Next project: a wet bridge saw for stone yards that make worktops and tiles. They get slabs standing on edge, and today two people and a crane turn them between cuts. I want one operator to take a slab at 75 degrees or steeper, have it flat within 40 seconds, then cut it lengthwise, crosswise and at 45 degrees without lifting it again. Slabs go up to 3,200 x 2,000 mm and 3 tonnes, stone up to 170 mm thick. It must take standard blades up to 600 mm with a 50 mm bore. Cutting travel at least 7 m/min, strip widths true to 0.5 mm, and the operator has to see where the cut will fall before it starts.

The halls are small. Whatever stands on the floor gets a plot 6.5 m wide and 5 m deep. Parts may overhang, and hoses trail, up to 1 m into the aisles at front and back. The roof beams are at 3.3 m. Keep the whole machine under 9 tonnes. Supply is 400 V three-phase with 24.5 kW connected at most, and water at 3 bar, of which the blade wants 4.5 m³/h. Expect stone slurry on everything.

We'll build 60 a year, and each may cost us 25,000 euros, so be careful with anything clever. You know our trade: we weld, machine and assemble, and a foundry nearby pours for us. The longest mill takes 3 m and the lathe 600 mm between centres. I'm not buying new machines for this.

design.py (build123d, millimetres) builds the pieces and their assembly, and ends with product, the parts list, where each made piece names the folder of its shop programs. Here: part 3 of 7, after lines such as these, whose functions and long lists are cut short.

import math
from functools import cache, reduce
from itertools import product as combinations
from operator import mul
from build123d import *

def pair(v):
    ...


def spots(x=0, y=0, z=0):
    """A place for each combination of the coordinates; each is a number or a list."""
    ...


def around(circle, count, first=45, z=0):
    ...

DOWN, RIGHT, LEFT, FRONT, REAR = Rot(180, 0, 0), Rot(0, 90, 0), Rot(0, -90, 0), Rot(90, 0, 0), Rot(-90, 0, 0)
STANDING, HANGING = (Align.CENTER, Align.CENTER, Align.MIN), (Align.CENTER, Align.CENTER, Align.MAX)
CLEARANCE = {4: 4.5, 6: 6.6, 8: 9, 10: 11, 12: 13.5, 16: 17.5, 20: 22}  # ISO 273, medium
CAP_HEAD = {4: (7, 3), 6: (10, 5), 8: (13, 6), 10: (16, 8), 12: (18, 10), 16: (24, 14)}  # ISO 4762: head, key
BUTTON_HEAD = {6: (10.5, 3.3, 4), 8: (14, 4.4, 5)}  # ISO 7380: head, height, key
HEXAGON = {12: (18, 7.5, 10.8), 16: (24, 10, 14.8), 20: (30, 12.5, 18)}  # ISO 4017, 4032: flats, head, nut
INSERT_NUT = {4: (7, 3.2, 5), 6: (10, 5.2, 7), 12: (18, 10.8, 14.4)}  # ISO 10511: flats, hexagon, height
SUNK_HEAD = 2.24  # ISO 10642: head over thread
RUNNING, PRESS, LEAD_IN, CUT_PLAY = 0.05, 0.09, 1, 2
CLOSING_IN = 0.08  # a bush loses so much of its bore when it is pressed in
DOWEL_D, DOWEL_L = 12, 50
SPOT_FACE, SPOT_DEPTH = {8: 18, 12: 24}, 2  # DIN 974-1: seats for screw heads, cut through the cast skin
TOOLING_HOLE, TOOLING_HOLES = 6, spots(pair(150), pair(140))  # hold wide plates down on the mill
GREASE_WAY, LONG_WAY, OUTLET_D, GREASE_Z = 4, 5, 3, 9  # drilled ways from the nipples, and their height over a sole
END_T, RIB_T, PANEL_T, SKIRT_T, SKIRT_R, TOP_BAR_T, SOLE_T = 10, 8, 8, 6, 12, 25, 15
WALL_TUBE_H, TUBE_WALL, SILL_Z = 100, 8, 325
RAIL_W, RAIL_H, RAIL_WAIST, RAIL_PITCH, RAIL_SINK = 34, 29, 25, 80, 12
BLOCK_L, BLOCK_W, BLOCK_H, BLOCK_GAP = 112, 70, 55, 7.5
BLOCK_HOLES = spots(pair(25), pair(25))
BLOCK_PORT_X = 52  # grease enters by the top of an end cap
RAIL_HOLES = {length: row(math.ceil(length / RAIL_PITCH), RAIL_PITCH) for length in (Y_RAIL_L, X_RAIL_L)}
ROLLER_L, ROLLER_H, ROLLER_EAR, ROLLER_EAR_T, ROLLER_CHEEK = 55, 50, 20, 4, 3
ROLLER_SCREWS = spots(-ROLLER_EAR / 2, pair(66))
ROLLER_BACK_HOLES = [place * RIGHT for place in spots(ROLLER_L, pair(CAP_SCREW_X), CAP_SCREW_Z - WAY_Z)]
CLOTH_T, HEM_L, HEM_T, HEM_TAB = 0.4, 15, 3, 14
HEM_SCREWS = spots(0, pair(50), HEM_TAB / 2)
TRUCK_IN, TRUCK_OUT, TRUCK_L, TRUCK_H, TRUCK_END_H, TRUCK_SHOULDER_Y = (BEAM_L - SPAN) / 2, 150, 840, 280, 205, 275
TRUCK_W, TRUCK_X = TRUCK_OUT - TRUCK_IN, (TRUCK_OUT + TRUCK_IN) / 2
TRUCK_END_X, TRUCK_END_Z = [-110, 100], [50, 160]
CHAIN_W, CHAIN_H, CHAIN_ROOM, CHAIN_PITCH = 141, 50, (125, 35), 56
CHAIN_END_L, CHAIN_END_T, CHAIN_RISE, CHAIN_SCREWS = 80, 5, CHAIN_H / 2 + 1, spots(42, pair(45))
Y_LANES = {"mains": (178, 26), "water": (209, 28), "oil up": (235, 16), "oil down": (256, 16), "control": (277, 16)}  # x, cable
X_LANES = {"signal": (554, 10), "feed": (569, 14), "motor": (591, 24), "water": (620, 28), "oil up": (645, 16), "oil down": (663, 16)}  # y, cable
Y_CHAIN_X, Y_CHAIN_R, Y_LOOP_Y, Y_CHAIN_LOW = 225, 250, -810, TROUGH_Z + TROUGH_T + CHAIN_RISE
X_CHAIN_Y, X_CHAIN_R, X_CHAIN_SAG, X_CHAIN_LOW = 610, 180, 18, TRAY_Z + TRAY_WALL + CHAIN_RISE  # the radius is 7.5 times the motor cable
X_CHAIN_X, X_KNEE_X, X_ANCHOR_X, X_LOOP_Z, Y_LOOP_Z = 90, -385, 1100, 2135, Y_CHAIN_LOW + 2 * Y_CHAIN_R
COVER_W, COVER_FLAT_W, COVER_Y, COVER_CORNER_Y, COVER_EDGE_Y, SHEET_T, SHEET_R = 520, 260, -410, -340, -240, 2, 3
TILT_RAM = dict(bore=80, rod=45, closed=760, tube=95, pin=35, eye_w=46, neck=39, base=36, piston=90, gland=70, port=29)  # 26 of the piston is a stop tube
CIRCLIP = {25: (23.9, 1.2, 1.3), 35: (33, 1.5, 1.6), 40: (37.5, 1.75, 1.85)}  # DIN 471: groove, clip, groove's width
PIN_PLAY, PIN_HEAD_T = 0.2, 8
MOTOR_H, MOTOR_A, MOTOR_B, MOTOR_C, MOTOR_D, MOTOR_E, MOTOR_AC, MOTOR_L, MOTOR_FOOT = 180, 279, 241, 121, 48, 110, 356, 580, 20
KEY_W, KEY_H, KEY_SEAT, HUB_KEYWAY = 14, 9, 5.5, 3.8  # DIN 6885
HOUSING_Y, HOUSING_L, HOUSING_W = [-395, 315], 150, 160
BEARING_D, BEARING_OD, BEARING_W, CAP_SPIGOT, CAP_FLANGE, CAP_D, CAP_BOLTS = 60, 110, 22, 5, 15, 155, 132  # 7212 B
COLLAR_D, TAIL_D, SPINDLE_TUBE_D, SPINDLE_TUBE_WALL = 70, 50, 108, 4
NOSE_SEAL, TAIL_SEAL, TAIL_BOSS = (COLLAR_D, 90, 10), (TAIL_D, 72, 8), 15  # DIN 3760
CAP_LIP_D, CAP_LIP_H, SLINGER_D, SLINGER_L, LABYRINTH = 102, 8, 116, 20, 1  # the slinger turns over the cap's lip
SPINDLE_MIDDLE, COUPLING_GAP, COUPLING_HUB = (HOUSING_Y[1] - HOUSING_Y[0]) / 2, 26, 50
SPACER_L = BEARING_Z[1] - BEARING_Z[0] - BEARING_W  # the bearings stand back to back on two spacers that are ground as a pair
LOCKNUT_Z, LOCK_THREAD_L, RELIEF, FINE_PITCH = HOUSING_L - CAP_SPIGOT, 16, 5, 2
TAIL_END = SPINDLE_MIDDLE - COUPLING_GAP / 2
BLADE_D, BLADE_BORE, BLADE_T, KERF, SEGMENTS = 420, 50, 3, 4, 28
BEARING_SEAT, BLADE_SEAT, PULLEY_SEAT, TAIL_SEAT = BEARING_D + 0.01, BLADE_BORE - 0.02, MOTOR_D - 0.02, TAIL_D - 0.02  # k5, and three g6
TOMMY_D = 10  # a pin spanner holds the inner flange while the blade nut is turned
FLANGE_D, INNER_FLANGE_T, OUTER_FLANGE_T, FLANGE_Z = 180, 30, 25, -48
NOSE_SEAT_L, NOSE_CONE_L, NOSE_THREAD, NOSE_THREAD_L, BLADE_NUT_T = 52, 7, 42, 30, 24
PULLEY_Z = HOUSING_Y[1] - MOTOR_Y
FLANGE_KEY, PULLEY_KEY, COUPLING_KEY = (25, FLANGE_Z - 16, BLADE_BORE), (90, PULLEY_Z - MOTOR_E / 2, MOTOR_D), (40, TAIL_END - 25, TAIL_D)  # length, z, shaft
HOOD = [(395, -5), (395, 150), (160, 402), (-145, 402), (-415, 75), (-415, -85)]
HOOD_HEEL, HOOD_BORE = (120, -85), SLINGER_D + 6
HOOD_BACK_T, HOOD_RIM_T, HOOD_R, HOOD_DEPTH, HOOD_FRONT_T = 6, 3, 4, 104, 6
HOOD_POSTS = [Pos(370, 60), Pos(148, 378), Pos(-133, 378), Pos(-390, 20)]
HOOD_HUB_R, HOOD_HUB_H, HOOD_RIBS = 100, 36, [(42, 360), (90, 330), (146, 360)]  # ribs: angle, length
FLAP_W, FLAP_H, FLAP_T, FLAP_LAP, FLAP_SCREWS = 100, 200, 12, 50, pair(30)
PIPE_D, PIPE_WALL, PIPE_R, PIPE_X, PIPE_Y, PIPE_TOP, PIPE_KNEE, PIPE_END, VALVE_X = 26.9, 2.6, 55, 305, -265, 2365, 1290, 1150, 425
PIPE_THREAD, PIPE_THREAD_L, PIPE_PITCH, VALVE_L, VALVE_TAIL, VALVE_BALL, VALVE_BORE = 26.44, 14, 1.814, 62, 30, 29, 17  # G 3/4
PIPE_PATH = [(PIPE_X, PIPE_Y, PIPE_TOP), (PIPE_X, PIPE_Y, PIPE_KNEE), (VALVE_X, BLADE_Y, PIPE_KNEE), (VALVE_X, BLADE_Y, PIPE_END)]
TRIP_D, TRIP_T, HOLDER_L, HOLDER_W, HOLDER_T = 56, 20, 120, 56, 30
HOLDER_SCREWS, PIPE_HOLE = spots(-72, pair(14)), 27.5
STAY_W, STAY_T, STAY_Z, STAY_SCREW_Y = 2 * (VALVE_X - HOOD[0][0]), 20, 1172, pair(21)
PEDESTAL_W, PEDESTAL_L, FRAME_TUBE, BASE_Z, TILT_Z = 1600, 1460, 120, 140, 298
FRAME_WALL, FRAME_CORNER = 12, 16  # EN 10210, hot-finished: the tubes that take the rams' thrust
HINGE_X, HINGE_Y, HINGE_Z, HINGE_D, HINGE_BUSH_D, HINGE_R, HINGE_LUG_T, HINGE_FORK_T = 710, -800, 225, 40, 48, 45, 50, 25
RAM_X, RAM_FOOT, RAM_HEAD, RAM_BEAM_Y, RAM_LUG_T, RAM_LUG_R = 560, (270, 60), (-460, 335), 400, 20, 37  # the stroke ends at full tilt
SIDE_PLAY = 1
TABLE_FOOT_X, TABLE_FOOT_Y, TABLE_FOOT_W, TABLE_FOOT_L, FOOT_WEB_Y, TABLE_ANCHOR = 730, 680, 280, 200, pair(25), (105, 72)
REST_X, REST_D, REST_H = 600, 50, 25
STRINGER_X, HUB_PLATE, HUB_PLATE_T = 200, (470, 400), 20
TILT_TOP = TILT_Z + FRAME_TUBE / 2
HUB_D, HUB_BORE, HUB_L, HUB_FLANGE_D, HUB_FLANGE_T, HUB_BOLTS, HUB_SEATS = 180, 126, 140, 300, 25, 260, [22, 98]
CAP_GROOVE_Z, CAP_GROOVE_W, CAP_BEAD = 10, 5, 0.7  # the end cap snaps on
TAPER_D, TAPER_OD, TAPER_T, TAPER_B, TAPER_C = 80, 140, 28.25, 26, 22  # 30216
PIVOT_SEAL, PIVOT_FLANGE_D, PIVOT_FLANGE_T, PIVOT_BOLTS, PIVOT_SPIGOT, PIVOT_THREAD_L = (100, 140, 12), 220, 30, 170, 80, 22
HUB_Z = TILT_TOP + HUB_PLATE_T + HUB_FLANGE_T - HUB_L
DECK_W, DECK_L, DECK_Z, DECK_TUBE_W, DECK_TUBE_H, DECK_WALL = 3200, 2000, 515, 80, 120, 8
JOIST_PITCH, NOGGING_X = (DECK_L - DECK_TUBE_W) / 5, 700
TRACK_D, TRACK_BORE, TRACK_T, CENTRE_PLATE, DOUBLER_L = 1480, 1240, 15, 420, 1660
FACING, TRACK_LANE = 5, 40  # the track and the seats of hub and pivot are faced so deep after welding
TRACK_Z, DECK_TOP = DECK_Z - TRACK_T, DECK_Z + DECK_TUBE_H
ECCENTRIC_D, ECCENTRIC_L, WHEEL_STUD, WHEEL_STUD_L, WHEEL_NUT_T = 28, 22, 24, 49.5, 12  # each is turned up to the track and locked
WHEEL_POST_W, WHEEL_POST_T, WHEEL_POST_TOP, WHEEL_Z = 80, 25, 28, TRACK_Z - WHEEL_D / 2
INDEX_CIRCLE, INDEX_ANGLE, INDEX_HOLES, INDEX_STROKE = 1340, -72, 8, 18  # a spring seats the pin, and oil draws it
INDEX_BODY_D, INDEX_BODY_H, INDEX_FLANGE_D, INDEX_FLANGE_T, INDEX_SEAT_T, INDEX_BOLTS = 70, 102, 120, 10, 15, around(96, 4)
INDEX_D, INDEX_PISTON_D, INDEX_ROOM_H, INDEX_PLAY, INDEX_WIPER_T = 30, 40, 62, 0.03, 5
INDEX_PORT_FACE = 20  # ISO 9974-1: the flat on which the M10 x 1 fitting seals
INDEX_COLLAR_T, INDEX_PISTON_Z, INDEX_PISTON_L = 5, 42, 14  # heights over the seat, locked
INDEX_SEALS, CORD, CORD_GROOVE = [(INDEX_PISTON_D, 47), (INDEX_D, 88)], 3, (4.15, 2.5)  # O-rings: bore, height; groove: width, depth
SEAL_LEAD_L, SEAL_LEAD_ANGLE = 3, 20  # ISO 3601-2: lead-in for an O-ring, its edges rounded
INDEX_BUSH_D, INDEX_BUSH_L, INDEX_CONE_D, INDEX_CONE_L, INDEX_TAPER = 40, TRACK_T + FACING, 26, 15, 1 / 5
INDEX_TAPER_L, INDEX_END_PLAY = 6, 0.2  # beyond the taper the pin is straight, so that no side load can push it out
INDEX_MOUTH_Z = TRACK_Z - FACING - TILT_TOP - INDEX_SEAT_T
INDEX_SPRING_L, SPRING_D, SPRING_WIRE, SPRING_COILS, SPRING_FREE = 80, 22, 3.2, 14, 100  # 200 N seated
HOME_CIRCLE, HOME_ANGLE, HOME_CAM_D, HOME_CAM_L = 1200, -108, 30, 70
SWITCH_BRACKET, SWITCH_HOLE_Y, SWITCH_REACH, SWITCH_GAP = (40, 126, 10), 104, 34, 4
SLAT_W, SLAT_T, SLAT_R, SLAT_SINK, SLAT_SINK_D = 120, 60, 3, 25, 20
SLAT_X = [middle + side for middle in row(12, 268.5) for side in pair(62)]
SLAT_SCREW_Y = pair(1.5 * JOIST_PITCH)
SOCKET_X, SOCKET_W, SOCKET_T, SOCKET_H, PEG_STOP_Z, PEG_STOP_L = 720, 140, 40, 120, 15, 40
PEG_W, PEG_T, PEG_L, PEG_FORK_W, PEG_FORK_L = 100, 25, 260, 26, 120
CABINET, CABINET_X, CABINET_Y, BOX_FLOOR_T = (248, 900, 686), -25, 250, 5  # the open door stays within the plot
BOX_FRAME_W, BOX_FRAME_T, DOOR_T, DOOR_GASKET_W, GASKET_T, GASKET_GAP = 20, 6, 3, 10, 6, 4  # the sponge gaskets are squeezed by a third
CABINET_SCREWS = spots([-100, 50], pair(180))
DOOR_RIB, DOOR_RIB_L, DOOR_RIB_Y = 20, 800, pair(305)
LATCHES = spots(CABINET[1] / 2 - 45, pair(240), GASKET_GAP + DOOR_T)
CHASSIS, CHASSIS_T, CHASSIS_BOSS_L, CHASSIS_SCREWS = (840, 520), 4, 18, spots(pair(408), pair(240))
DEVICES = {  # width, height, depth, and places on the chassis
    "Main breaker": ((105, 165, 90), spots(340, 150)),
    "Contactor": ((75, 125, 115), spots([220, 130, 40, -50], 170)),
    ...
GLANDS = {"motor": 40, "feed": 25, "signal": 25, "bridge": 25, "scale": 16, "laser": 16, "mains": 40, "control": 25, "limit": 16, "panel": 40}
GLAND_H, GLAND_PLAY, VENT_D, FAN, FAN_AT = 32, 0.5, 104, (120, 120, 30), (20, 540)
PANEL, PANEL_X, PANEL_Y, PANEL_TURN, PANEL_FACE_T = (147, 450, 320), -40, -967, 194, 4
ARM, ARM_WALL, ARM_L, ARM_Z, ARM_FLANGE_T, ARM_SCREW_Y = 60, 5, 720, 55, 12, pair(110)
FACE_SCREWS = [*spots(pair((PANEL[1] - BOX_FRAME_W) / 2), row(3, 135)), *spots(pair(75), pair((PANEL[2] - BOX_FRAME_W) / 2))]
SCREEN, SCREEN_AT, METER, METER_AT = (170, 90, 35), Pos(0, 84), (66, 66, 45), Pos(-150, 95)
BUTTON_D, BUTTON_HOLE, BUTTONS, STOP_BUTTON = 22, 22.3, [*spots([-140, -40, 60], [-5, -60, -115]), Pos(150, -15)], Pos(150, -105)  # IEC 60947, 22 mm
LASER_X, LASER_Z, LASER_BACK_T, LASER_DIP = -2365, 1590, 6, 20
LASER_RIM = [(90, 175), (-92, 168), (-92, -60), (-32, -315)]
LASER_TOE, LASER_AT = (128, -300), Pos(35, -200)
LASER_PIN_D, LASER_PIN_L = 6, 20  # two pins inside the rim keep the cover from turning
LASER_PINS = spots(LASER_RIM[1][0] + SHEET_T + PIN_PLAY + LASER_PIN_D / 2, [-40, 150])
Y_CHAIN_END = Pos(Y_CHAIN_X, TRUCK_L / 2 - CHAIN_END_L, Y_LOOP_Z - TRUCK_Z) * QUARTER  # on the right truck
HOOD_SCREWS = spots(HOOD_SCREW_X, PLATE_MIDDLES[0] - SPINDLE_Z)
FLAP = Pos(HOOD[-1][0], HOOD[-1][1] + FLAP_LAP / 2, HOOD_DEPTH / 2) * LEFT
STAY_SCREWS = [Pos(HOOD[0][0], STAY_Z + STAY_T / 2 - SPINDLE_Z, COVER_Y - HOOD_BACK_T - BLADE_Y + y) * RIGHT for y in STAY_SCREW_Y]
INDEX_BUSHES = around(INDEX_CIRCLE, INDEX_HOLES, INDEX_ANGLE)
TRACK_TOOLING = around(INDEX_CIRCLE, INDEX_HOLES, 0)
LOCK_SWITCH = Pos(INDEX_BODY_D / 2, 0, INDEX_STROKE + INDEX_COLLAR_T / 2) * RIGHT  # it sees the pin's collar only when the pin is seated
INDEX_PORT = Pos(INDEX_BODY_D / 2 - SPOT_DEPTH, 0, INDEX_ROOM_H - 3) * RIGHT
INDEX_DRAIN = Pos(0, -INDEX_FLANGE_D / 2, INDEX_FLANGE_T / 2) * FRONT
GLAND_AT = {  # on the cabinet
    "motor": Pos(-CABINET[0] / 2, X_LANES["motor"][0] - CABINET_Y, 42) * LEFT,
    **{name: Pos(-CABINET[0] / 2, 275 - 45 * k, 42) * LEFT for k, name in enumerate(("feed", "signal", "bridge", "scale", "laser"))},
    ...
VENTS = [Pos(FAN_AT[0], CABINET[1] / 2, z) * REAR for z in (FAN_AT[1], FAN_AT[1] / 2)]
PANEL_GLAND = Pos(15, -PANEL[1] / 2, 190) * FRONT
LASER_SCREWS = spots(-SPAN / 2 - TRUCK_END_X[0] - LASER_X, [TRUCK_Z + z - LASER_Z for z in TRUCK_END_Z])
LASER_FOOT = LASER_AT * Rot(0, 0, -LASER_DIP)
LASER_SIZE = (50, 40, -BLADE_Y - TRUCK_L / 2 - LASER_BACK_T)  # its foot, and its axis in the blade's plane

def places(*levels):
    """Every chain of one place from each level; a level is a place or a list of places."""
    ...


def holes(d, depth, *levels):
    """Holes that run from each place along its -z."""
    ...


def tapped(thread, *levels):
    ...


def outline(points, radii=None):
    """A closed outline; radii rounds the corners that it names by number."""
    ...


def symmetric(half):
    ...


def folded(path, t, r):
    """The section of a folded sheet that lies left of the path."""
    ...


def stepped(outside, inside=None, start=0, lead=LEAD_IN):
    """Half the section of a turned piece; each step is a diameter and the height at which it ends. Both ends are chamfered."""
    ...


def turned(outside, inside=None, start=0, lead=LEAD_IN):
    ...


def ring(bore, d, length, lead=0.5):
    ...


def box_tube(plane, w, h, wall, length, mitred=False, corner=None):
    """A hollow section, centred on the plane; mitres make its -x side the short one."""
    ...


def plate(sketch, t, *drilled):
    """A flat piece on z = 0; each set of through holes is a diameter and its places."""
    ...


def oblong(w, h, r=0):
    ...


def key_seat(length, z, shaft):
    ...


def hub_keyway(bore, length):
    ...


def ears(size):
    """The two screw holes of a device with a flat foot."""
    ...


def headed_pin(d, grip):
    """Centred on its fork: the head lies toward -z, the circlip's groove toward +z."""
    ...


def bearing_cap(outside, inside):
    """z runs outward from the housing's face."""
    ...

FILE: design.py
def make_nose_cap():
    lip = CAP_FLANGE + CAP_LIP_H
    return bearing_cap([(CAP_LIP_D, lip)], [(BEARING_OD - 12, 0), (COLLAR_D + 4, CAP_FLANGE - NOSE_SEAL[2]), (NOSE_SEAL[1], lip)])


def make_slinger():
    return turned([(SLINGER_D, CAP_LIP_H + 5), (COLLAR_D + 20, SLINGER_L)], [(CAP_LIP_D + 2 * LABYRINTH, CAP_LIP_H), (COLLAR_D - 0.07, SLINGER_L)], lead=0.5)


def make_tail_cap():  # its spigot is faced on fitting, to clamp the outer rings
    end = CAP_FLANGE + TAIL_BOSS
    return bearing_cap([(SPINDLE_TUBE_D - 2 * SPINDLE_TUBE_WALL - 0.5, end)], [(88, CAP_FLANGE - 2), (TAIL_D + 4, end - TAIL_SEAL[2]), (TAIL_SEAL[1], end)])


def inner_spacer(stock=0):
    """Stock lies on both faces, which are ground."""
    end = SPACER_L + stock
    return turned([(BEARING_D + 12, end)], [(BEARING_D + 0.2, end)], -stock, 0.5 + stock)


def outer_spacer(stock=0):
    """Stock lies on both faces, which are ground."""
    d, middle, end = BEARING_OD - 0.2, SPACER_L / 2, SPACER_L + stock
    with BuildPart() as spacer:
        revolve(stepped([(d, middle - 4), (d - 4, middle + 4), (d, end)], [(BEARING_OD - 12, end)], -stock, 0.5 + stock), Axis.Z)
        holes(GREASE_WAY, d, Pos(d / 2, 0, middle), RIGHT)
    return spacer.part


def make_inner_spacer():
    return inner_spacer()


def make_outer_spacer():  # grease passes from the groove round it through two holes
    return outer_spacer()


def make_spindle_tube():
    with BuildPart() as tube:
        with BuildSketch():
            Circle(SPINDLE_TUBE_D / 2)
            Circle(SPINDLE_TUBE_D / 2 - SPINDLE_TUBE_WALL, mode=Mode.SUBTRACT)
        extrude(amount=SPINDLE_MIDDLE - HOUSING_L - CAP_FLANGE, both=True)
    return tube.part


def shaft_steps(stock):
    """Collar, bearing seats, relief, M60 x 2 and tail; stock lies on the diameters that are ground."""
    return [(COLLAR_D + stock, CAP_SPIGOT), (BEARING_SEAT + stock, LOCKNUT_Z - RELIEF), (BEARING_D - 3, LOCKNUT_Z), (BEARING_D, LOCKNUT_Z + LOCK_THREAD_L), (TAIL_SEAT + stock, TAIL_END)]


def spindle_blank(stock=0):
    seat = FLANGE_Z - NOSE_SEAT_L
    nose = [(NOSE_THREAD, seat - RELIEF), (NOSE_THREAD - 3, seat), (BLADE_SEAT + stock, FLANGE_Z)]  # M42 x 2 left: the blade turns clockwise, seen from its nut
    cone = [(NOSE_THREAD / 2, seat), ((BLADE_SEAT + stock) / 2, seat + NOSE_CONE_L), (BLADE_BORE, seat + NOSE_CONE_L), (BLADE_BORE, seat)]
    with BuildPart() as blank:
        revolve(stepped([*nose, *shaft_steps(stock)], start=seat - RELIEF - NOSE_THREAD_L), Axis.Z)
        revolve(Plane.XZ * outline(cone), Axis.Z, mode=Mode.SUBTRACT)  # it leads the blade out of the relief and onto its seat
        with Locations((0, 0, seat)):
            Cone(NOSE_THREAD / 2 - 1.5, NOSE_THREAD / 2, 1.5, align=HANGING)
    return blank.part


def pulley_shaft_blank(stock=0):
    return turned([(PULLEY_SEAT + stock, PULLEY_Z), *shaft_steps(stock)], start=PULLEY_Z - MOTOR_E)


def make_spindle():
    with BuildPart() as spindle:
        add(spindle_blank())
        for key in (FLANGE_KEY, COUPLING_KEY):
            extrude(key_seat(*key), KEY_SEAT, mode=Mode.SUBTRACT)
    return spindle.part


def make_pulley_shaft():
    end = PULLEY_Z - MOTOR_E
    with BuildPart() as shaft:
        add(pulley_shaft_blank())
        for key in (PULLEY_KEY, COUPLING_KEY):
            extrude(key_seat(*key), KEY_SEAT, mode=Mode.SUBTRACT)
        tapped(16, Pos(0, 0, end), DOWN)
    return shaft.part


def blade_flange(t):
    """z runs away from the blade; the face is relieved so that only its rim grips."""
    points = [(BLADE_BORE / 2, 2), (BLADE_BORE / 2 + 0.5, 1.5), (FLANGE_D / 2 - 21.5, 1.5), (FLANGE_D / 2 - 20, 0), (FLANGE_D / 2 - 0.5, 0), (FLANGE_D / 2, 0.5),
              (FLANGE_D / 2, t - 12), (BLADE_BORE - 5, t), (BLADE_BORE / 2 + LEAD_IN, t), (BLADE_BORE / 2, t - LEAD_IN)]
    return Plane.XZ * outline(points)


def make_inner_flange():
    with BuildPart() as flange:
        revolve(blade_flange(INNER_FLANGE_T), Axis.Z)
        hub_keyway(BLADE_BORE, INNER_FLANGE_T)
        holes(TOMMY_D, 12, around(FLANGE_D, 4, z=9), RIGHT)
    return flange.part


def make_outer_flange():
    with BuildPart() as flange:
        revolve(blade_flange(OUTER_FLANGE_T), Axis.Z)
    return flange.part


def hood_outline():
    return outline([*HOOD, HOOD_HEEL], dict.fromkeys((1, 2, 3, 4, 6), HOOD_R + HOOD_RIM_T))


def make_hood_back():
    return plate(hood_outline(), HOOD_BACK_T, (HOOD_BORE, Pos(0, 0)), (CLEARANCE[8], HOOD_SCREWS))


def make_hood_rim():
    with BuildPart() as rim:
        extrude(folded(HOOD, HOOD_RIM_T, HOOD_R), HOOD_DEPTH)
        holes(CLEARANCE[6], HOOD_RIM_T, FLAP, spots(FLAP_SCREWS))
        holes(CLEARANCE[8], HOOD_RIM_T, STAY_SCREWS)
    return rim.part


def post(length):
    with BuildPart() as piece:
        Cylinder(10, length, align=STANDING)
        tapped(8, Pos(0, 0, length))
    return piece.part


def make_cover_post():
    return post(HOOD_DEPTH)


def hood_cap(wall=0):
    """The cap over the blade nut; less a wall, it is the room inside."""
    with BuildPart() as cap:
        with BuildSketch():
            Circle(HOOD_HUB_R - wall)
            with Locations((0, HOOD_HEEL[1] + 2 + wall)):
                Rectangle(2 * HOOD_HUB_R, HOOD_HUB_R, align=(Align.CENTER, Align.MAX), mode=Mode.SUBTRACT)
        extrude(amount=HOOD_HUB_H - wall, taper=12)
    return cap.part


def hood_casting():
    """A plate with a hollow cap over the blade nut and three ribs that run out to points."""
    with BuildPart() as front:
        extrude(hood_outline(), HOOD_FRONT_T, taper=3)
        for angle, length in HOOD_RIBS:
            for reach, half, high in ((HOOD_HUB_R - 30, 26, 24), (length, 2, 2)):
                with BuildSketch(Plane(Rot(0, 0, angle) * Pos(reach, 0, HOOD_FRONT_T - 1) * Plane.YZ.location)):
                    Polygon((-half, 0), (half, 0), (0, high), align=None)
            loft()
        add(hood_cap())
        add(hood_cap(HOOD_FRONT_T), mode=Mode.SUBTRACT)
    return front.part


def make_hood_front():
    with BuildPart() as front:
        add(hood_casting())
        holes(CLEARANCE[8], HOOD_FRONT_T, HOOD_POSTS, DOWN)
    return front.part


def make_splash_flap():
    return plate(Pos(0, (FLAP_LAP - FLAP_H) / 2) * oblong(FLAP_W, FLAP_H, 5), FLAP_T, (CLEARANCE[6], spots(FLAP_SCREWS)))


def make_flap_strip():
    return plate(oblong(FLAP_W, FLAP_LAP - 20, 3), HOOD_RIM_T, (CLEARANCE[6], spots(FLAP_SCREWS)))


def make_water_pipe():
    with BuildPart() as pipe:
        with BuildLine() as path:
            FilletPolyline(*[Vector(p) - Vector(PIPE_PATH[0]) for p in PIPE_PATH], radius=PIPE_R)
        with BuildSketch():
            Circle(PIPE_D / 2)
            Circle(PIPE_D / 2 - PIPE_WALL, mode=Mode.SUBTRACT)
        sweep(path=path.wire())
        for end in (Pos(0, 0) * DOWN, Pos(Vector(PIPE_PATH[-1]) - Vector(PIPE_PATH[0]))):  # G 3/4
            with BuildSketch(Plane(end)):
                Circle(PIPE_D)
                Circle(PIPE_THREAD / 2, mode=Mode.SUBTRACT)
            extrude(amount=PIPE_THREAD_L + RELIEF, mode=Mode.SUBTRACT)
    return pipe.part


def make_pipe_holder():
    with BuildPart() as holder:
        extrude(Pos(HOLDER_W / 2 - HOLDER_L / 2) * oblong(HOLDER_L, HOLDER_W, 8), HOLDER_T)
        holes(PIPE_HOLE, HOLDER_T, DOWN)
        holes(CLEARANCE[8], HOLDER_T, HOLDER_SCREWS, DOWN)
        holes(6, HOLDER_W / 2, Pos(HOLDER_W / 2, 0, HOLDER_T / 2), RIGHT)
    return holder.part


def make_pipe_stay():  # holds the pipe's lower end to the hood
    with BuildPart() as stay:
        Box(STAY_W, STAY_W, STAY_T, align=STANDING)
        holes(PIPE_HOLE, STAY_T, DOWN)
        tapped(8, spots(-STAY_W / 2, STAY_SCREW_Y, STAY_T / 2), LEFT)
    return stay.part


def make_trip_collar():
    with BuildPart() as collar:
        revolve(stepped([(TRIP_D, TRIP_T / 2)], [(PIPE_HOLE, TRIP_T / 2)], -TRIP_T / 2), Axis.Z)
        holes(6, TRIP_D / 2, Pos(TRIP_D / 2), RIGHT)
    return collar.part


# ---------------------------------------------------------------- table


def make_frame_end():
    return box_tube(Plane.YZ, FRAME_TUBE, FRAME_TUBE, FRAME_WALL, PEDESTAL_W, mitred=True, corner=FRAME_CORNER)


def make_frame_side():
    return box_tube(Plane.YZ, FRAME_TUBE, FRAME_TUBE, FRAME_WALL, PEDESTAL_L, mitred=True, corner=FRAME_CORNER)


def make_ram_beam():
    return box_tube(Plane.YZ, FRAME_TUBE, FRAME_TUBE, FRAME_WALL, PEDESTAL_W - 2 * FRAME_TUBE, corner=FRAME_CORNER)


def make_stringer():
    return box_tube(Plane.XZ, FRAME_TUBE, FRAME_TUBE, TUBE_WALL, PEDESTAL_L - 2 * FRAME_TUBE)


def make_foot_sole():
    return plate(oblong(TABLE_FOOT_W, TABLE_FOOT_L, 8), SOLE_T, (CLEARANCE[20], spots(TABLE_ANCHOR[0], pair(TABLE_ANCHOR[1]))))


def make_foot_web():
    high, half = BASE_Z - FRAME_TUBE / 2 - SOLE_T, TABLE_FOOT_W / 2 - 5
    return plate(outline([(-half, 0), (half, 0), (half, 10), (PEDESTAL_W / 2 - TABLE_FOOT_X + 10, high), (-half, high)]), SOLE_T)


def lug(reach, middle, radius, bore, t):
    """An eye on a foot as high as a frame tube; the foot's middle lies at (reach, middle) from the pin."""
    way, corners, tangents = math.copysign(1, reach), [(reach, middle + y) for y in pair(FRAME_TUBE / 2)], []
    for (x, y), side in zip(corners, pair(way)):
        angle = math.atan2(y, x) + side * math.acos(radius / math.hypot(x, y))
        tangents.append((radius * math.cos(angle), radius * math.sin(angle)))
    with BuildPart() as piece:
        with BuildSketch():
            with BuildLine():
                Polyline(tangents[0], *corners, tangents[1])
                ThreePointArc(tangents[1], Vector(-reach, -middle).normalized() * radius, tangents[0])
            make_face()
            Circle(bore / 2, mode=Mode.SUBTRACT)
        extrude(amount=t / 2, both=True)
    return piece.part


def make_hinge_fork():
    return lug(-PEDESTAL_L / 2 - HINGE_Y, BASE_Z - HINGE_Z, HINGE_R, HINGE_D, HINGE_FORK_T)


def make_hinge_lug():
    return lug(-PEDESTAL_L / 2 - HINGE_Y, TILT_Z - HINGE_Z, HINGE_R, HINGE_BUSH_D, HINGE_LUG_T)


def make_barrel_lug():
    return lug(RAM_BEAM_Y - FRAME_TUBE / 2 - RAM_FOOT[0], BASE_Z - RAM_FOOT[1], RAM_LUG_R, TILT_RAM["pin"], RAM_LUG_T)


def make_rod_lug():
    return lug(FRAME_TUBE - PEDESTAL_L / 2 - RAM_HEAD[0], TILT_Z - RAM_HEAD[1], RAM_LUG_R, TILT_RAM["pin"], RAM_LUG_T)


def make_hinge_bush():
    return turned([(HINGE_BUSH_D + PRESS, HINGE_LUG_T / 2)], [(HINGE_D + CLOSING_IN, HINGE_LUG_T / 2)], -HINGE_LUG_T / 2)


HINGE_GRIP, RAM_GRIP = HINGE_LUG_T + SIDE_PLAY + 2 * HINGE_FORK_T, TILT_RAM["eye_w"] + SIDE_PLAY + 2 * RAM_LUG_T
NIPPLE_AT = DOWN * Pos(0, 0, HINGE_GRIP / 2 + PIN_HEAD_T)


def make_hinge_pin():
    with BuildPart() as pin:
        add(headed_pin(HINGE_D, HINGE_GRIP))
        tapped(6, NIPPLE_AT)
        holes(GREASE_WAY, HINGE_GRIP / 2 + PIN_HEAD_T + GREASE_WAY, NIPPLE_AT)
        holes(OUTLET_D, HINGE_D, Pos(HINGE_D / 2), RIGHT)
    return pin.part


def make_ram_pin():
    return headed_pin(TILT_RAM["pin"], RAM_GRIP)


def make_rest_boss():
    with BuildPart() as boss:
        Cylinder(REST_D / 2, REST_H, align=STANDING)
        holes(16, REST_H, DOWN)
    return boss.part


def make_hub_plate():
    top = HUB_PLATE_T + FACING
    with BuildPart() as piece:
        add(plate(oblong(*HUB_PLATE, 15), top, (HUB_D + CUT_PLAY, Pos(0, 0)), (16, around(HUB_BOLTS, 6, 0)), (TOOLING_HOLE, TOOLING_HOLES)))
        holes(HUB_FLANGE_D + CUT_PLAY, FACING, Pos(0, 0, top))
    return piece.part


def make_hub():
    bore = [(TAPER_OD - 0.04, HUB_SEATS[0]), (HUB_BORE, HUB_SEATS[1]), (TAPER_OD - 0.04, HUB_L)]  # N7 seats
    groove = [(HUB_D, CAP_GROOVE_Z), (HUB_D - 3, CAP_GROOVE_Z + CAP_GROOVE_W)]
    with BuildPart() as hub:
        revolve(stepped([*groove, (HUB_D, HUB_L - HUB_FLANGE_T), (HUB_FLANGE_D, HUB_L)], bore), Axis.Z)
        holes(CLEARANCE[16], HUB_FLANGE_T, around(HUB_BOLTS, 6, 0, HUB_L))
    return hub.part


def make_pivot():  # z as in the hub
    nut, top = HUB_SEATS[0] - TAPER_T, TRACK_Z - HUB_Z
    steps = [(TAPER_D, nut), (TAPER_D - 3, nut + RELIEF), (TAPER_D, HUB_SEATS[1] + TAPER_T), (PIVOT_SEAL[0], top - PIVOT_FLANGE_T),
             (PIVOT_FLANGE_D, top), (PIVOT_SPIGOT - 0.5, top + 12)]  # M80 x 2, relief, seats, shoulder, flange, spigot
    with BuildPart() as pivot:
        revolve(stepped(steps, start=nut - PIVOT_THREAD_L), Axis.Z)
        holes(16, PIVOT_FLANGE_T, around(PIVOT_BOLTS, 6, 0, top))
    return pivot.part


def make_roller_post():
    half = [(WHEEL_POST_W / 2, TILT_TOP - WHEEL_Z), (WHEEL_POST_W / 2, WHEEL_POST_TOP)]
    return plate(outline(symmetric(half)), WHEEL_POST_T, (ECCENTRIC_D, Pos(0, 0)))


def make_switch_bracket():
    w, length, t = SWITCH_BRACKET
    return plate(Pos(0, length / 2) * oblong(w, length), t, (18, Pos(0, SWITCH_HOLE_Y)))  # M18 x 1


def make_home_cam():
    with BuildPart() as cam:
        Cylinder(HOME_CAM_D / 2, HOME_CAM_L, align=HANGING)
    return cam.part


def make_index_seat():
    return plate(oblong(INDEX_FLANGE_D + 10, INDEX_FLANGE_D + 10), INDEX_SEAT_T, (10, INDEX_BOLTS))


def index_body_blank(stock=0):
    """Stock lies in both bores, which are honed in line; each has a lead-in for its O-ring."""
    inside = [(INDEX_PISTON_D - stock, INDEX_ROOM_H), (INDEX_D - stock, INDEX_BODY_H - INDEX_WIPER_T), (INDEX_D + 10, INDEX_BODY_H)]
    flare = SEAL_LEAD_L * math.tan(math.radians(SEAL_LEAD_ANGLE))
    with BuildPart() as body:
        revolve(stepped([(INDEX_FLANGE_D, INDEX_FLANGE_T), (INDEX_BODY_D, INDEX_BODY_H)], inside), Axis.Z)
        for d, z in ((INDEX_PISTON_D, 0), (INDEX_D, INDEX_ROOM_H)):
            with Locations((0, 0, z)):
                Cone(d / 2 + flare, d / 2 - flare, 2 * SEAL_LEAD_L, align=STANDING, mode=Mode.SUBTRACT)
    return body.part

def make_index_body():
    """It is shifted on its screws until the deck is square to the bridge."""
    with BuildPart() as body:
        add(index_body_blank())
        holes(CLEARANCE[10], INDEX_FLANGE_T, INDEX_BOLTS, DOWN)
        holes(12, INDEX_BODY_D / 2, LOCK_SWITCH)  # M12 x 1
        holes(10, INDEX_BODY_D / 2, INDEX_PORT)  # M10 x 1
        holes(INDEX_PORT_FACE, SPOT_DEPTH, INDEX_PORT, DOWN)
        holes(LONG_WAY, INDEX_FLANGE_D / 2, INDEX_DRAIN)
    return body.part


def index_cone(z, stock=0):
    """Radius and height of a point on the taper, so far in from the bush's mouth."""
    return (INDEX_CONE_D + stock - INDEX_TAPER * z) / 2, z


def index_pin_blank(stock=0):
    """Collar, waist, piston, shank, taper and straight end; stock lies on the diameters that are ground."""
    piston, shank = (d - INDEX_PLAY + stock for d in (INDEX_PISTON_D, INDEX_D))
    lower, upper = ([(d - INDEX_PLAY + stock, z), (d - 2 * CORD_GROOVE[1], z + CORD_GROOVE[0])] for d, z in INDEX_SEALS)
    steps = [(piston, INDEX_STROKE + INDEX_COLLAR_T), (INDEX_D, INDEX_PISTON_Z), *lower, (piston, INDEX_PISTON_Z + INDEX_PISTON_L), *upper, (shank, INDEX_MOUTH_Z - 1)]
    straight = index_cone(INDEX_TAPER_L + INDEX_END_PLAY / INDEX_TAPER, stock)
    nose = [(0, -1), index_cone(-1, stock), straight, (straight[0], INDEX_CONE_L - 2), (index_cone(INDEX_CONE_L)[0] - 2, INDEX_CONE_L), (0, INDEX_CONE_L)]
    with BuildPart() as pin:
        revolve(stepped(steps, start=INDEX_STROKE), Axis.Z)
        revolve(Plane.XZ * Pos(0, INDEX_MOUTH_Z) * outline(nose), Axis.Z)
    return pin.part


def make_index_pin():
    with BuildPart() as pin:
        add(index_pin_blank())
        holes(SPRING_D + 1, INDEX_SPRING_L, DOWN)
    return pin.part


def index_bush(stock=0):
    r, length = (INDEX_BUSH_D + 0.04 + stock) / 2, INDEX_BUSH_L
    mouth, throat = index_cone(0, -stock), index_cone(INDEX_TAPER_L, -stock)
    with BuildPart() as bush:
        revolve(Plane.XZ * outline([mouth, (r, 0), (r, length - LEAD_IN), (r - LEAD_IN, length), (throat[0] + 0.5, length), (throat[0], length - 0.5), throat]), Axis.Z)
    return bush.part


def make_index_bush():
    return index_bush()


def make_index_spring():
    with BuildPart() as spring:
        Cylinder(SPRING_D / 2, INDEX_SPRING_L, align=STANDING)
        holes(SPRING_D - 2 * SPRING_WIRE, INDEX_SPRING_L, DOWN)
    return spring.part


def make_deck_edge():
    return box_tube(Plane.YZ, DECK_TUBE_W, DECK_TUBE_H, DECK_WALL, DECK_W, mitred=True)


def make_deck_end():
    with BuildPart() as end:
        add(box_tube(Plane.YZ, DECK_TUBE_W, DECK_TUBE_H, DECK_WALL, DECK_L, mitred=True))
        holes(8, 2 * DECK_WALL, spots(SLAT_SCREW_Y, SLAT_X[-1] - (DECK_W - DECK_TUBE_W) / 2, DECK_TUBE_H / 2))
    return end.part


def make_inner_joist():
    return box_tube(Plane.YZ, DECK_TUBE_W, DECK_TUBE_H, DECK_WALL, DECK_W - 2 * DECK_TUBE_W)


def make_outer_joist():
    with BuildPart() as joist:
        add(make_inner_joist())
        holes(8, DECK_WALL, spots(SLAT_X, 0, DECK_TUBE_H / 2))
    return joist.part


def make_nogging():
    return box_tube(Plane.XZ, DECK_TUBE_W, DECK_TUBE_H, DECK_WALL, JOIST_PITCH - DECK_TUBE_W)


def make_doubler():
    return plate(oblong(DOUBLER_L, DECK_TUBE_W), TRACK_T)


def make_track_ring():
    with BuildPart() as track:
        with BuildSketch():
            Circle(TRACK_D / 2)
            Circle(TRACK_BORE / 2, mode=Mode.SUBTRACT)
        extrude(amount=TRACK_T + FACING)
        with BuildSketch():
            Circle(TRACK_D / 2)
            Circle(TRACK_D / 2 - TRACK_LANE, mode=Mode.SUBTRACT)
        extrude(amount=FACING, mode=Mode.SUBTRACT)
        holes(INDEX_BUSH_D, INDEX_BUSH_L, INDEX_BUSHES, DOWN)
        holes(TOOLING_HOLE, INDEX_BUSH_L, TRACK_TOOLING, DOWN)
    return track.part


def make_centre_plate():
    with BuildPart() as piece:
        add(plate(oblong(CENTRE_PLATE, CENTRE_PLATE, 15), TRACK_T + FACING,
                  (PIVOT_SPIGOT, Pos(0, 0)), (CLEARANCE[16], around(PIVOT_BOLTS, 6, 0)), (TOOLING_HOLE, TOOLING_HOLES)))
        holes(PIVOT_FLANGE_D + CUT_PLAY, FACING, DOWN)
    return piece.part


def make_peg_socket():
    """The deck's edge closes its slot."""
    back = (Align.CENTER, Align.MAX, Align.MIN)
    with BuildPart() as socket:
        Box(SOCKET_W, SOCKET_T, SOCKET_H, align=back)
        Box(PEG_W + CUT_PLAY, PEG_T + SIDE_PLAY, SOCKET_H, align=back, mode=Mode.SUBTRACT)
        holes(DOWEL_D, SOCKET_T, Pos(0, -SOCKET_T, PEG_STOP_Z), FRONT)
    return socket.part


def make_slab_peg():
    """Stowed with its fork over the stop, it lies 19 under the slats' tops; turned over, it stands 100 above them."""
    with BuildPart() as peg:
        with BuildSketch():
            RectangleRounded(PEG_W, PEG_L, 5, align=(Align.CENTER, Align.MIN))
            SlotOverall(2 * PEG_FORK_L, PEG_FORK_W, rotation=90, mode=Mode.SUBTRACT)
        extrude(amount=PEG_T)
    return peg.part


def make_slat():
    with BuildPart() as slat:
        Box(SLAT_W, DECK_L, SLAT_T, align=STANDING)
        fillet(slat.edges().filter_by(Axis.Y), SLAT_R)
        holes(CLEARANCE[8], SLAT_T, spots(0, SLAT_SCREW_Y, SLAT_T))
        holes(SLAT_SINK_D, SLAT_SINK, spots(0, SLAT_SCREW_Y, SLAT_T))  # below the blade's reach
    return slat.part


# ---------------------------------------------------------------- cabinet, panel and laser housing


def shell_path(size):
    """Back and sides of a box that opens toward +x."""
    x, y = size[0] / 2, size[1] / 2
    return [(x - BOX_FRAME_T, y), (-x, y), (-x, -y), (x - BOX_FRAME_T, -y)]


def box_end(size):
    return outline(shell_path(size), dict.fromkeys((1, 2), SHEET_R + SHEET_T))


def box_mouth(size, width=BOX_FRAME_W):
    """The frame round a box's opening, and its gasket."""
    with BuildSketch() as mouth:
        RectangleRounded(*size[1:], 2)
        RectangleRounded(*(side - 2 * width for side in size[1:]), 10, mode=Mode.SUBTRACT)
    return mouth.sketch


def shell(size):
    with BuildPart() as piece:
        extrude(Pos(0, 0, BOX_FLOOR_T) * folded(shell_path(size), SHEET_T, SHEET_R), size[2] - BOX_FLOOR_T - SHEET_T)
    return piece.part


def make_cabinet_shell():
    with BuildPart() as piece:
        add(shell(CABINET))
        for name, thread in GLANDS.items():
            holes(thread + GLAND_PLAY, SHEET_T, GLAND_AT[name])
        holes(VENT_D, SHEET_T, VENTS)
        holes(CLEARANCE[4], SHEET_T, VENTS, ears(FAN))
    return piece.part


def make_cabinet_floor():
    return plate(box_end(CABINET), BOX_FLOOR_T, (CLEARANCE[10], Pos(-CABINET_X, -CABINET_Y), CABINET_SCREWS))


def make_cabinet_roof():
    return plate(box_end(CABINET), SHEET_T)


def make_cabinet_door():  # on the outboard side
    return plate(oblong(*CABINET[1:], 4), DOOR_T, (BUTTON_HOLE, Pos(0, 0, -GASKET_GAP - DOOR_T), LATCHES))


def make_door_rib():
    return box_tube(Plane.YZ, DOOR_RIB, DOOR_RIB, SHEET_T, DOOR_RIB_L)


def make_cabinet_frame():
    return plate(box_mouth(CABINET), BOX_FRAME_T)


def make_cabinet_gasket():
    return plate(box_mouth(CABINET, DOOR_GASKET_W), GASKET_T)


def make_panel_frame():
    return plate(box_mouth(PANEL), BOX_FRAME_T, (4, FACE_SCREWS))


def make_panel_gasket():
    return plate(box_mouth(PANEL), GASKET_T, (CLEARANCE[4], FACE_SCREWS))


def make_chassis_boss():
    return post(CHASSIS_BOSS_L)


def make_chassis():
    return plate(oblong(*CHASSIS, 5), CHASSIS_T, (CLEARANCE[8], CHASSIS_SCREWS), *[(4, at, ears(size)) for size, at in DEVICES.values()])


def make_panel_shell():
    with BuildPart() as piece:
        add(shell(PANEL))
        holes(GLANDS["panel"] + GLAND_PLAY, SHEET_T, PANEL_GLAND)
    return piece.part


def make_panel_floor():
    return plate(box_end(PANEL), BOX_FLOOR_T, (CLEARANCE[8], Rot(0, 0, -PANEL_TURN), spots(0, ARM_SCREW_Y)))


def make_panel_roof():
    return plate(box_end(PANEL), SHEET_T)


def make_panel_face():
    with BuildPart() as face:
        with BuildSketch():
            RectangleRounded(*PANEL[1:], 4)
            for size, at in ((SCREEN, SCREEN_AT), (METER, METER_AT)):
                with Locations(at):
                    RectangleRounded(size[0] + 1, size[1] + 1, 1, mode=Mode.SUBTRACT)
        extrude(amount=-PANEL_FACE_T)
        holes(BUTTON_HOLE, PANEL_FACE_T, [*BUTTONS, STOP_BUTTON])
        holes(CLEARANCE[4], PANEL_FACE_T, FACE_SCREWS)
        holes(4, PANEL_FACE_T, [*places(SCREEN_AT, ears(SCREEN)), *places(METER_AT, ears(METER))])
    return face.part


def make_panel_arm():
    with BuildPart() as arm:
        add(box_tube(Plane.XZ, ARM, ARM, ARM_WALL, ARM_L))
        holes(8, ARM_WALL, Pos(0, PANEL_Y + (TRUCK_L + ARM_L) / 2 + ARM_FLANGE_T, ARM / 2), spots(0, ARM_SCREW_Y))
    return arm.part


def make_arm_flange():
    middle = Pos(sum(TRUCK_END_X) / 2, sum(TRUCK_END_Z) / 2 - 5)
    return plate(middle * oblong(TRUCK_W - 50, TRUCK_END_H - 35, 10), ARM_FLANGE_T, (CLEARANCE[10], spots(TRUCK_END_X, TRUCK_END_Z)))


def laser_outline():
    return outline([*LASER_RIM, LASER_TOE], dict.fromkeys((1, 2, 4), SHEET_R + SHEET_T))


def make_laser_back():
    return plate(laser_outline(), LASER_BACK_T, (CLEARANCE[10], LASER_SCREWS), (4, LASER_FOOT, ears(LASER_SIZE)), (LASER_PIN_D, LASER_PINS))


def make_laser_rim():
    with BuildPart() as rim:
        extrude(folded(LASER_RIM, SHEET_T, SHEET_R), HOOD_DEPTH)
    return rim.part


def make_laser_front():
    return plate(laser_outline(), SHEET_T, (CLEARANCE[8], Pos(0, 0)))


# ---------------------------------------------------------------- bought parts


def hexagon(flats, z=0):
    with BuildSketch(Plane.XY.offset(z)) as sketch:
        RegularPolygon(flats / 2, 6, major_radius=False)
    return sketch.sketch


def cap_screw(d, length):  # ISO 4762
    head, key = CAP_HEAD[d]
    with BuildPart() as screw:
        revolve(stepped([(d, 0), (head, d)], start=-length, lead=0.5), Axis.Z)
        extrude(hexagon(key, d), -0.55 * d, mode=Mode.SUBTRACT)
    return screw.part


def button_screw(d, length):  # ISO 7380
    head, high, key = BUTTON_HEAD[d]
    with BuildPart() as screw:
        with BuildSketch(Plane.XZ):
            with BuildLine():
                Polyline((0.6 * key, high), (0, high), (0, -length), (d / 2, -length), (d / 2, 0), (head / 2, 0), (head / 2, 0.5))
                RadiusArc((0.6 * key, high), (head / 2, 0.5), d)
            make_face()
        revolve(axis=Axis.Z)
        extrude(hexagon(key, high), -0.6 * high, mode=Mode.SUBTRACT)
    return screw.part


def sunk_screw(d, length):  # ISO 10642
    with BuildPart() as screw:
        Cylinder(d / 2, length, align=HANGING)
        Cone(d / 2, SUNK_HEAD * d / 2, (SUNK_HEAD - 1) * d / 2, align=HANGING)
        extrude(hexagon(BUTTON_HEAD[d][2]), -0.4 * d, mode=Mode.SUBTRACT)
    return screw.part


def hex_bolt(d, length):  # ISO 4017
    with BuildPart() as bolt:
        Cylinder(d / 2, length, align=HANGING)
        extrude(hexagon(HEXAGON[d][0]), HEXAGON[d][1])
    return bolt.part


def set_screw(d, length):  # ISO 4026
    with BuildPart() as screw:
        revolve(stepped([(d, 0)], start=-length, lead=0.6), Axis.Z)
        extrude(hexagon(d / 2), -d / 2, mode=Mode.SUBTRACT)
    return screw.part


def nut(d, flats, high):
    with BuildPart() as piece:
        extrude(hexagon(flats), high)
        holes(d, high, DOWN)
    return piece.part


def insert_nut(d):  # ISO 10511
    flats, high, top = INSERT_NUT[d]
    with BuildPart() as piece:
        extrude(hexagon(flats), high)
        Cylinder(0.43 * flats, top, align=STANDING)
        holes(d, top, DOWN)
    return piece.part


def make_anchor():  # drawn down to the floor
    with BuildPart() as anchor:
        Cylinder(10, SOLE_T, align=HANGING)
        Cylinder(18.5, 3, align=STANDING)
        extrude(hexagon(HEXAGON[20][0], 3), HEXAGON[20][1])
    return anchor.part


def locknut(d, outside, high):  # DIN 981
    with BuildPart() as piece:
        revolve(stepped([(d + 12, 2), (outside, high)], [(d, high)], lead=0.5), Axis.Z)
        with PolarLocations(outside / 2, 4):
            Box(6, 7, high, align=STANDING, mode=Mode.SUBTRACT)
    return piece.part


def circlip(d):  # DIN 471
    groove, t, _ = CIRCLIP[d]
    with BuildPart() as clip:
        with BuildSketch():
            Circle(groove / 2 + 0.11 * d)
            with Locations((groove / 2 + 2.5, 0)):
                Rectangle(6, 15)
                Rectangle(10, 5, mode=Mode.SUBTRACT)
            Circle(groove / 2, mode=Mode.SUBTRACT)
        extrude(amount=t)
    return clip.part


def parallel_key(length):  # DIN 6885 A
    with BuildPart() as key:
        with BuildSketch():
            SlotOverall(length, KEY_W)
        extrude(amount=KEY_H)
    return key.part


def bearing_ring(inner):
    """One ring of a 7212 angular-contact bearing; the row of balls is drawn with the inner one."""
    middle, ball = (BEARING_D + BEARING_OD) / 4, 7.5
    with BuildPart() as piece:
        add(ring(BEARING_D, 2 * middle - 9, BEARING_W, 1.5) if inner else ring(2 * middle + 9, BEARING_OD, BEARING_W, 1.5))
        with Locations((0, 0, BEARING_W / 2)):
            Torus(middle, ball if inner else ball + RUNNING, mode=Mode.ADD if inner else Mode.SUBTRACT)
    return piece.part


def taper_ring(inner):
    """One ring of a 30216 taper roller bearing; the rollers are drawn with the inner one."""
    bore, rim, small, large = TAPER_D / 2, TAPER_OD / 2, 58.2, 64.5
    face = TAPER_T - TAPER_B
    roller = small + (large - small) * 4 / TAPER_C - RUNNING
    cone = [(bore + 1, face), (bore + 8, face), (roller, 4), (large - RUNNING, TAPER_C), (bore + 14, TAPER_T), (bore + 2, TAPER_T), (bore, TAPER_T - 2), (bore, face + 1)]
    cup = [(small, 0), (rim - 2, 0), (rim, 2), (rim, TAPER_C), (large, TAPER_C)]
    with BuildPart() as piece:
        revolve(Plane.XZ * outline(cone if inner else cup), Axis.Z)
    return piece.part


def lip_seal(shaft, outside, width):
    return turned([(outside, width)], [(outside - 4, width - 3), (shaft, width)], lead=0.3)


def rail_section(play=0):
    wide, waist = RAIL_W / 2 + play, RAIL_WAIST / 2 + play
    return Plane.YZ * outline(symmetric([(wide, 0), (wide, 13), (waist, 17), (waist, 20), (wide, 23), (wide, RAIL_H - 1.5 + play), (wide - 1.5, RAIL_H + play)]))


def profile_rail(length):
    with BuildPart() as rail:
        extrude(rail_section(), length / 2, both=True)
        with Locations(*spots(RAIL_HOLES[length], 0, RAIL_H)):
            CounterBoreHole(CLEARANCE[8] / 2, 7, RAIL_SINK, RAIL_H)
    return rail.part


def make_block():
    with BuildPart() as block:
        with Locations((0, 0, BLOCK_GAP)):
            Box(80, BLOCK_W, BLOCK_H - BLOCK_GAP, align=STANDING)
            Box(BLOCK_L, BLOCK_W - 2, BLOCK_H - BLOCK_GAP - 2, align=STANDING)  # end caps with wipers
            with Locations(*spots(pair(BLOCK_PORT_X))):
                Cylinder(4, BLOCK_H - BLOCK_GAP, align=STANDING)
        holes(OUTLET_D, 8, spots(pair(BLOCK_PORT_X), 0, BLOCK_H))
        extrude(rail_section(0.1), BLOCK_L, both=True, mode=Mode.SUBTRACT)
        holes(8, 12, Pos(0, 0, BLOCK_H), BLOCK_HOLES)
    return block.part


def cover_roller(width):
    """The case of a spring roller; x points away from the slide. The cloth that is wound up is left out"""
    with BuildPart() as case:
        Box(ROLLER_L, width, ROLLER_H, align=(Align.MIN, Align.CENTER, Align.MIN))
        with Locations(*ROLLER_SCREWS):
            Box(ROLLER_EAR, ROLLER_EAR, ROLLER_EAR_T, align=STANDING)
        holes(CLEARANCE[6], ROLLER_EAR_T, ROLLER_SCREWS, DOWN)
        holes(8, 11, ROLLER_BACK_HOLES)
    return case.part


def cover_band(width, length):
    with BuildPart() as band:
        Box(length + ROLLER_L / 2, width - 2 * ROLLER_CHEEK, CLOTH_T, align=(Align.MIN, Align.CENTER, Align.MIN))
    return band.part


def cover_hem(width):
    """The bar on a band's free end; z = 0 is the sole of the slide that its two tabs are screwed to."""
    low = ROLLER_H + CLOTH_T - BLOCK_H
    with BuildPart() as hem:
        with Locations((0, 0, low)):
            Box(HEM_L, width - 2 * ROLLER_CHEEK, HEM_T, align=(Align.MIN, Align.CENTER, Align.MIN))
        with Locations(*places(HEM_SCREWS, Pos(0, 0, HEM_TAB / 2))):
            Box(HEM_T, HEM_TAB, HEM_TAB - low, align=(Align.MIN, Align.CENTER, Align.MAX))
        holes(CLEARANCE[4], HEM_T, HEM_SCREWS, LEFT)
    return hem.part


def chain_bracket(lanes):
    """An end bracket on the chain's centre line; the cables leave through its clamp toward +x."""
    with BuildPart() as bracket:
        with Locations((0, 0, -CHAIN_RISE)):
            Box(CHAIN_END_L, CHAIN_W + 2, 2 * CHAIN_RISE, align=(Align.MIN, Align.CENTER, Align.MIN))
            with Locations((0, 0, CHAIN_END_T)):
                Box(CHAIN_END_L - 20, CHAIN_ROOM[0], CHAIN_H, align=(Align.MIN, Align.CENTER, Align.MIN), mode=Mode.SUBTRACT)
        holes(CLEARANCE[6], CHAIN_RISE, CHAIN_SCREWS)
        for y, d in lanes:
            holes(d, CHAIN_END_L / 2, Pos(CHAIN_END_L, y), RIGHT)
    return bracket.part


def chain(bracket, path):
    """The moving bracket, and the links along a path in x and z. The lower run, whose length changes, is left out"""
    pins = [path.position_at(k * CHAIN_PITCH, PositionMode.LENGTH) for k in range(int(path.length / CHAIN_PITCH) + 1)]
    links = [Pos((a + b) / 2) * Rot(0, 0, math.degrees(math.atan2(b.Y - a.Y, b.X - a.X))) for a, b in zip(pins, pins[1:])]
    with BuildPart() as piece:
        for first, less in ((0, 0), (1, 6)):  # outer and inner side plates
            with BuildSketch(Plane.XZ):
                with Locations(*links[first::2]):
                    SlotCenterToCenter(CHAIN_PITCH, CHAIN_H - less)
            extrude(amount=(CHAIN_W - less) / 2, both=True)
        Box(4 * path.length, CHAIN_ROOM[0], 4 * path.length, mode=Mode.SUBTRACT)
        with BuildSketch(Plane.XZ):  # cross bars
            with Locations(*places(links, spots(0, pair(CHAIN_ROOM[1] / 2 + 2)))):
                Rectangle(20, 4)
        extrude(amount=CHAIN_ROOM[0] / 2, both=True)
        add(bracket)
    return piece.part


def bridge_chain_path():
    """The centre line, from the moving bracket to the foot of the bend."""
    reach = Y_LOOP_Y - Y_CHAIN_END.position.Y
    with BuildLine() as path:
        run = Line((0, 0), (reach, 0))
        JernArc(run @ 1, run % 1, Y_CHAIN_R, 180)
    return path.wire()


def feed_chain_path():
    """The centre line, from the moving bracket, down its sag, to the foot of the bend."""
    sag, knee = math.radians(X_CHAIN_SAG), X_KNEE_X - X_CHAIN_X
    drop = X_LOOP_Z - X_CHAIN_LOW - 2 * X_CHAIN_R
    with BuildLine() as path:
        run = Line((0, 0), (knee, 0))
        bow = JernArc(run @ 1, run % 1, X_CHAIN_R, X_CHAIN_SAG)
        slope = Line(bow @ 1, bow @ 1 + (bow % 1) * (drop / math.sin(sag)))
        JernArc(slope @ 1, slope % 1, X_CHAIN_R, 180 - X_CHAIN_SAG)
    return path.wire()


def make_bridge_chain_anchor():
    return chain_bracket([(Y_CHAIN_X - x, d) for x, d in Y_LANES.values()])


def make_feed_chain_anchor():
    return chain_bracket([(y - X_CHAIN_Y, d) for y, d in X_LANES.values()])


def motor_body(d, length, shaft):
    """A finned stator with its end shield at z = 0 and its fan cowl toward +z."""
    cowl = length - 0.42 * d
    with BuildPart() as body:
        with Locations((0, 0, cowl)):
            Cylinder(d / 2, length - cowl, align=STANDING)
        fillet(body.edges().group_by(Axis.Z)[-1], 0.08 * d)
        revolve(stepped([(0.5 * d, 0.04 * d), (0.9 * d, 0.14 * d), (0.84 * d, cowl + 2)]), Axis.Z)
        with BuildSketch(Plane.XY.offset(0.14 * d)):
            with PolarLocations(0.44 * d, 28):
                Rectangle(0.08 * d, 0.02 * d)
        extrude(amount=cowl - 0.14 * d)
        holes(shaft + 2 * RUNNING, cowl + 6, DOWN)
        holes(0.5 * d + 1, cowl - 0.3 * d, Pos(0, 0, 0.2 * d), DOWN)  # rotor's room
        holes(0.86 * d, length - cowl - 10, Pos(0, 0, cowl + 6), DOWN)  # fan's room
        with BuildSketch(Plane.XY.offset(length)):  # grille
            for radius in (0.36, 0.28, 0.2, 0.12):
                Circle((radius + 0.015) * d)
                Circle((radius - 0.015) * d, mode=Mode.SUBTRACT)
            with PolarLocations(0, 4, angular_range=180):
                Rectangle(d, 0.03 * d, mode=Mode.SUBTRACT)
        extrude(amount=-5, mode=Mode.SUBTRACT)
    return body.part


def motor_rotor(d, length, shaft, reach):
    """Shaft, cage and fan; the shaft stands out toward -z."""
    cowl = length - 0.42 * d
    with BuildPart() as rotor:
        revolve(stepped([(shaft, 0.2 * d + 0.3), (0.5 * d, cowl - 0.1 * d - 0.3), (shaft, length - 0.12 * d)], start=-reach), Axis.Z)
        with Locations((0, 0, cowl + 0.2 * d)):
            with PolarLocations(0, 3, angular_range=180):
                Box(0.8 * d, 4, 0.16 * d)
    return rotor.part
